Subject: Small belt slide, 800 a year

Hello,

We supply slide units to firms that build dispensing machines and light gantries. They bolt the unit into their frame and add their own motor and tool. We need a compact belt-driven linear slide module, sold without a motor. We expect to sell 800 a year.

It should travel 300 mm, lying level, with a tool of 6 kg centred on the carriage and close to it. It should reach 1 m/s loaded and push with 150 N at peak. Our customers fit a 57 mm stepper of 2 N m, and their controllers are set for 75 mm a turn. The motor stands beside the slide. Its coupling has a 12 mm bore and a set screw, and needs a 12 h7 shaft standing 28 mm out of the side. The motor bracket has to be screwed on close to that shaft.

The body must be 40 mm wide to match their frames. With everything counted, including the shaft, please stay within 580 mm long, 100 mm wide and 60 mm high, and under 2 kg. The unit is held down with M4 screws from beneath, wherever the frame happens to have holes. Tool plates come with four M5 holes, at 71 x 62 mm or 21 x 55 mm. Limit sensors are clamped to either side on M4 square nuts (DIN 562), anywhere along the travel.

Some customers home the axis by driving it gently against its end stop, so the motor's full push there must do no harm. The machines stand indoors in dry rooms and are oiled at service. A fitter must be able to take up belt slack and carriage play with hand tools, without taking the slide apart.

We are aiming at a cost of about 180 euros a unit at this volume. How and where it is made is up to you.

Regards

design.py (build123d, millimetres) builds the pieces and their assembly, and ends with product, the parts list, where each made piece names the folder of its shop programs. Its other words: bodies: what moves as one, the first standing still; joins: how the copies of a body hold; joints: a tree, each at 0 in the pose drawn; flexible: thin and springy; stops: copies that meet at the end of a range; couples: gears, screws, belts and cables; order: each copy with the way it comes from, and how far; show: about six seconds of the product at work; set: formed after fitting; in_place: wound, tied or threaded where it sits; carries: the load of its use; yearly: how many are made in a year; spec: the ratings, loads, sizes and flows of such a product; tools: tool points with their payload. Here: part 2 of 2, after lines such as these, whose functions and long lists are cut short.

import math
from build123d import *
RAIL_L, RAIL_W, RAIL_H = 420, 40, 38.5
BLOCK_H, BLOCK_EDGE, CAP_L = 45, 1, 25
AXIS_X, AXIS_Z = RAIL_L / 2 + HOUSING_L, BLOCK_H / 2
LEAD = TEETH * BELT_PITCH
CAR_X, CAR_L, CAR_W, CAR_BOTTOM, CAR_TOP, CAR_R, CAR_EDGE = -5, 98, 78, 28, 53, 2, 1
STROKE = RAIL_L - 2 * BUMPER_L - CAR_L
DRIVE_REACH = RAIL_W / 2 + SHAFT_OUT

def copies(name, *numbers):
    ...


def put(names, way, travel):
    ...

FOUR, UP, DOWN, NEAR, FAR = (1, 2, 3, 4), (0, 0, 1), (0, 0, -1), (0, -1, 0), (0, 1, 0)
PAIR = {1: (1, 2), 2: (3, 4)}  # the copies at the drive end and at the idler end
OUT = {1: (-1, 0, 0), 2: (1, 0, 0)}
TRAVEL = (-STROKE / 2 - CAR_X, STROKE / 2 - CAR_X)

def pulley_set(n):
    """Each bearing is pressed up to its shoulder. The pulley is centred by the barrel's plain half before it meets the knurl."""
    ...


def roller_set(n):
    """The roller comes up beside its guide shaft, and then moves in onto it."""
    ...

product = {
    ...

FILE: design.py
    "order": [
        {"put": ["Rail-1"]},
        put(copies("Guide shaft", 1, 2), OUT[2], RAIL_L + 5),  # between the open lips, which are then rolled shut
        *(put(copies("Slot nut", n), OUT[2], RAIL_L) for n in FOUR),
        *(put(copies("Dowel", *PAIR[n]), OUT[n], 10) for n in (1, 2)),
        *(step for n in (1, 2) for step in (
            put(copies("Pulley housing", n), OUT[n], 15),
            put(copies("Cap dowel", *PAIR[n]), OUT[n], 10),
            put(copies("Housing screw", *PAIR[n]), OUT[n], 40),
            put(copies("Left bumper", n) + copies("Right bumper", n), OUT[3 - n], 10),
            *pulley_set(n))),
        put(copies("Clamp plate", 1, 2), UP, 15),  # into the rail's channel, each on a setting shim
        {"put": ["Belt-1"], "in_place": "threaded"},  # its ends are laid in the plates' grooves
        *(step for n in (1, 2) for step in (
            put(copies("Belt anchor", n), UP, 15),
            put(copies("Clamp screw", *range(4 * n - 3, 4 * n + 1)), UP, 15),  # 0.4 N m, with the skirts seated
            put(copies("Housing cap", n), OUT[n], 25),
            put(copies("Lock washer", *PAIR[n], *(k + 4 for k in PAIR[n])), OUT[n], 25),
            put(copies("Lower cap screw", *PAIR[n]) + copies("Upper cap screw", *PAIR[n]), OUT[n], 70))),
        {"group": "carriage", "steps": [
            {"put": ["Carriage-1"]},
            put(copies("Tension bar", 1, 2), UP, 15),
            put(copies("Bar screw", *FOUR), DOWN, 25),
            put(copies("Eccentric bush", 1, 2), UP, 15)]},
        put(["@carriage"], UP, 30),  # lowered over the anchors
        put(copies("Lock screw", *FOUR), UP, 15),  # snug, so that the anchors slide flat on the deck; never slacker while the belt is taut
        *(step for n in FOUR for step in roller_set(n)),  # the guide shafts are oiled, the eccentrics set, and the axles tightened to 3.5 N m
        *(put(copies("Tension screw", *PAIR[n]), OUT[n], 35) for n in (1, 2)),  # they draw the belt to 200 N; the lock screws then get 0.9 N m
        put(["Nose label-1"], OUT[1], 5),
    ],
    "show": [
        {"move": {"input": 360 * (TRAVEL[1] - 3) / LEAD}, "seconds": 1.2},
        {"move": {"input": 360 * (TRAVEL[0] + 3) / LEAD}, "seconds": 1.8},
        *({"move": {"input": 360 * turns}, "seconds": 0.7} for turns in (-1, 0, 1)),
        {"move": {"input": 0}, "seconds": 0.9},
    ],
    # Sold as a bare axis: motor, limit sensors and their cables are the buyer's.
    "tools": [{"on": "Carriage-1", "at": [CAR_X, 0, CAR_TOP], "payload_kg": 6}],
    "carries": [{"on": ["Carriage-1"], "newtons": 60}],
    "spec": {
        "size": [2 * (AXIS_X + CAP_L), DRIVE_REACH + CAR_W / 2, CAR_TOP],
        "grams": 1580,
        # The module has no motor: "rated" is a 57 mm stepper of 2 N m that the buyer fits
        "work": [{"drive": "input", "by": "motor", "out": "travel", "travel": STROKE, "newtons": 150, "rated": 2000}],
        "loads": [{"joint": "input", "newton_metres": 1.8}],
    },
}
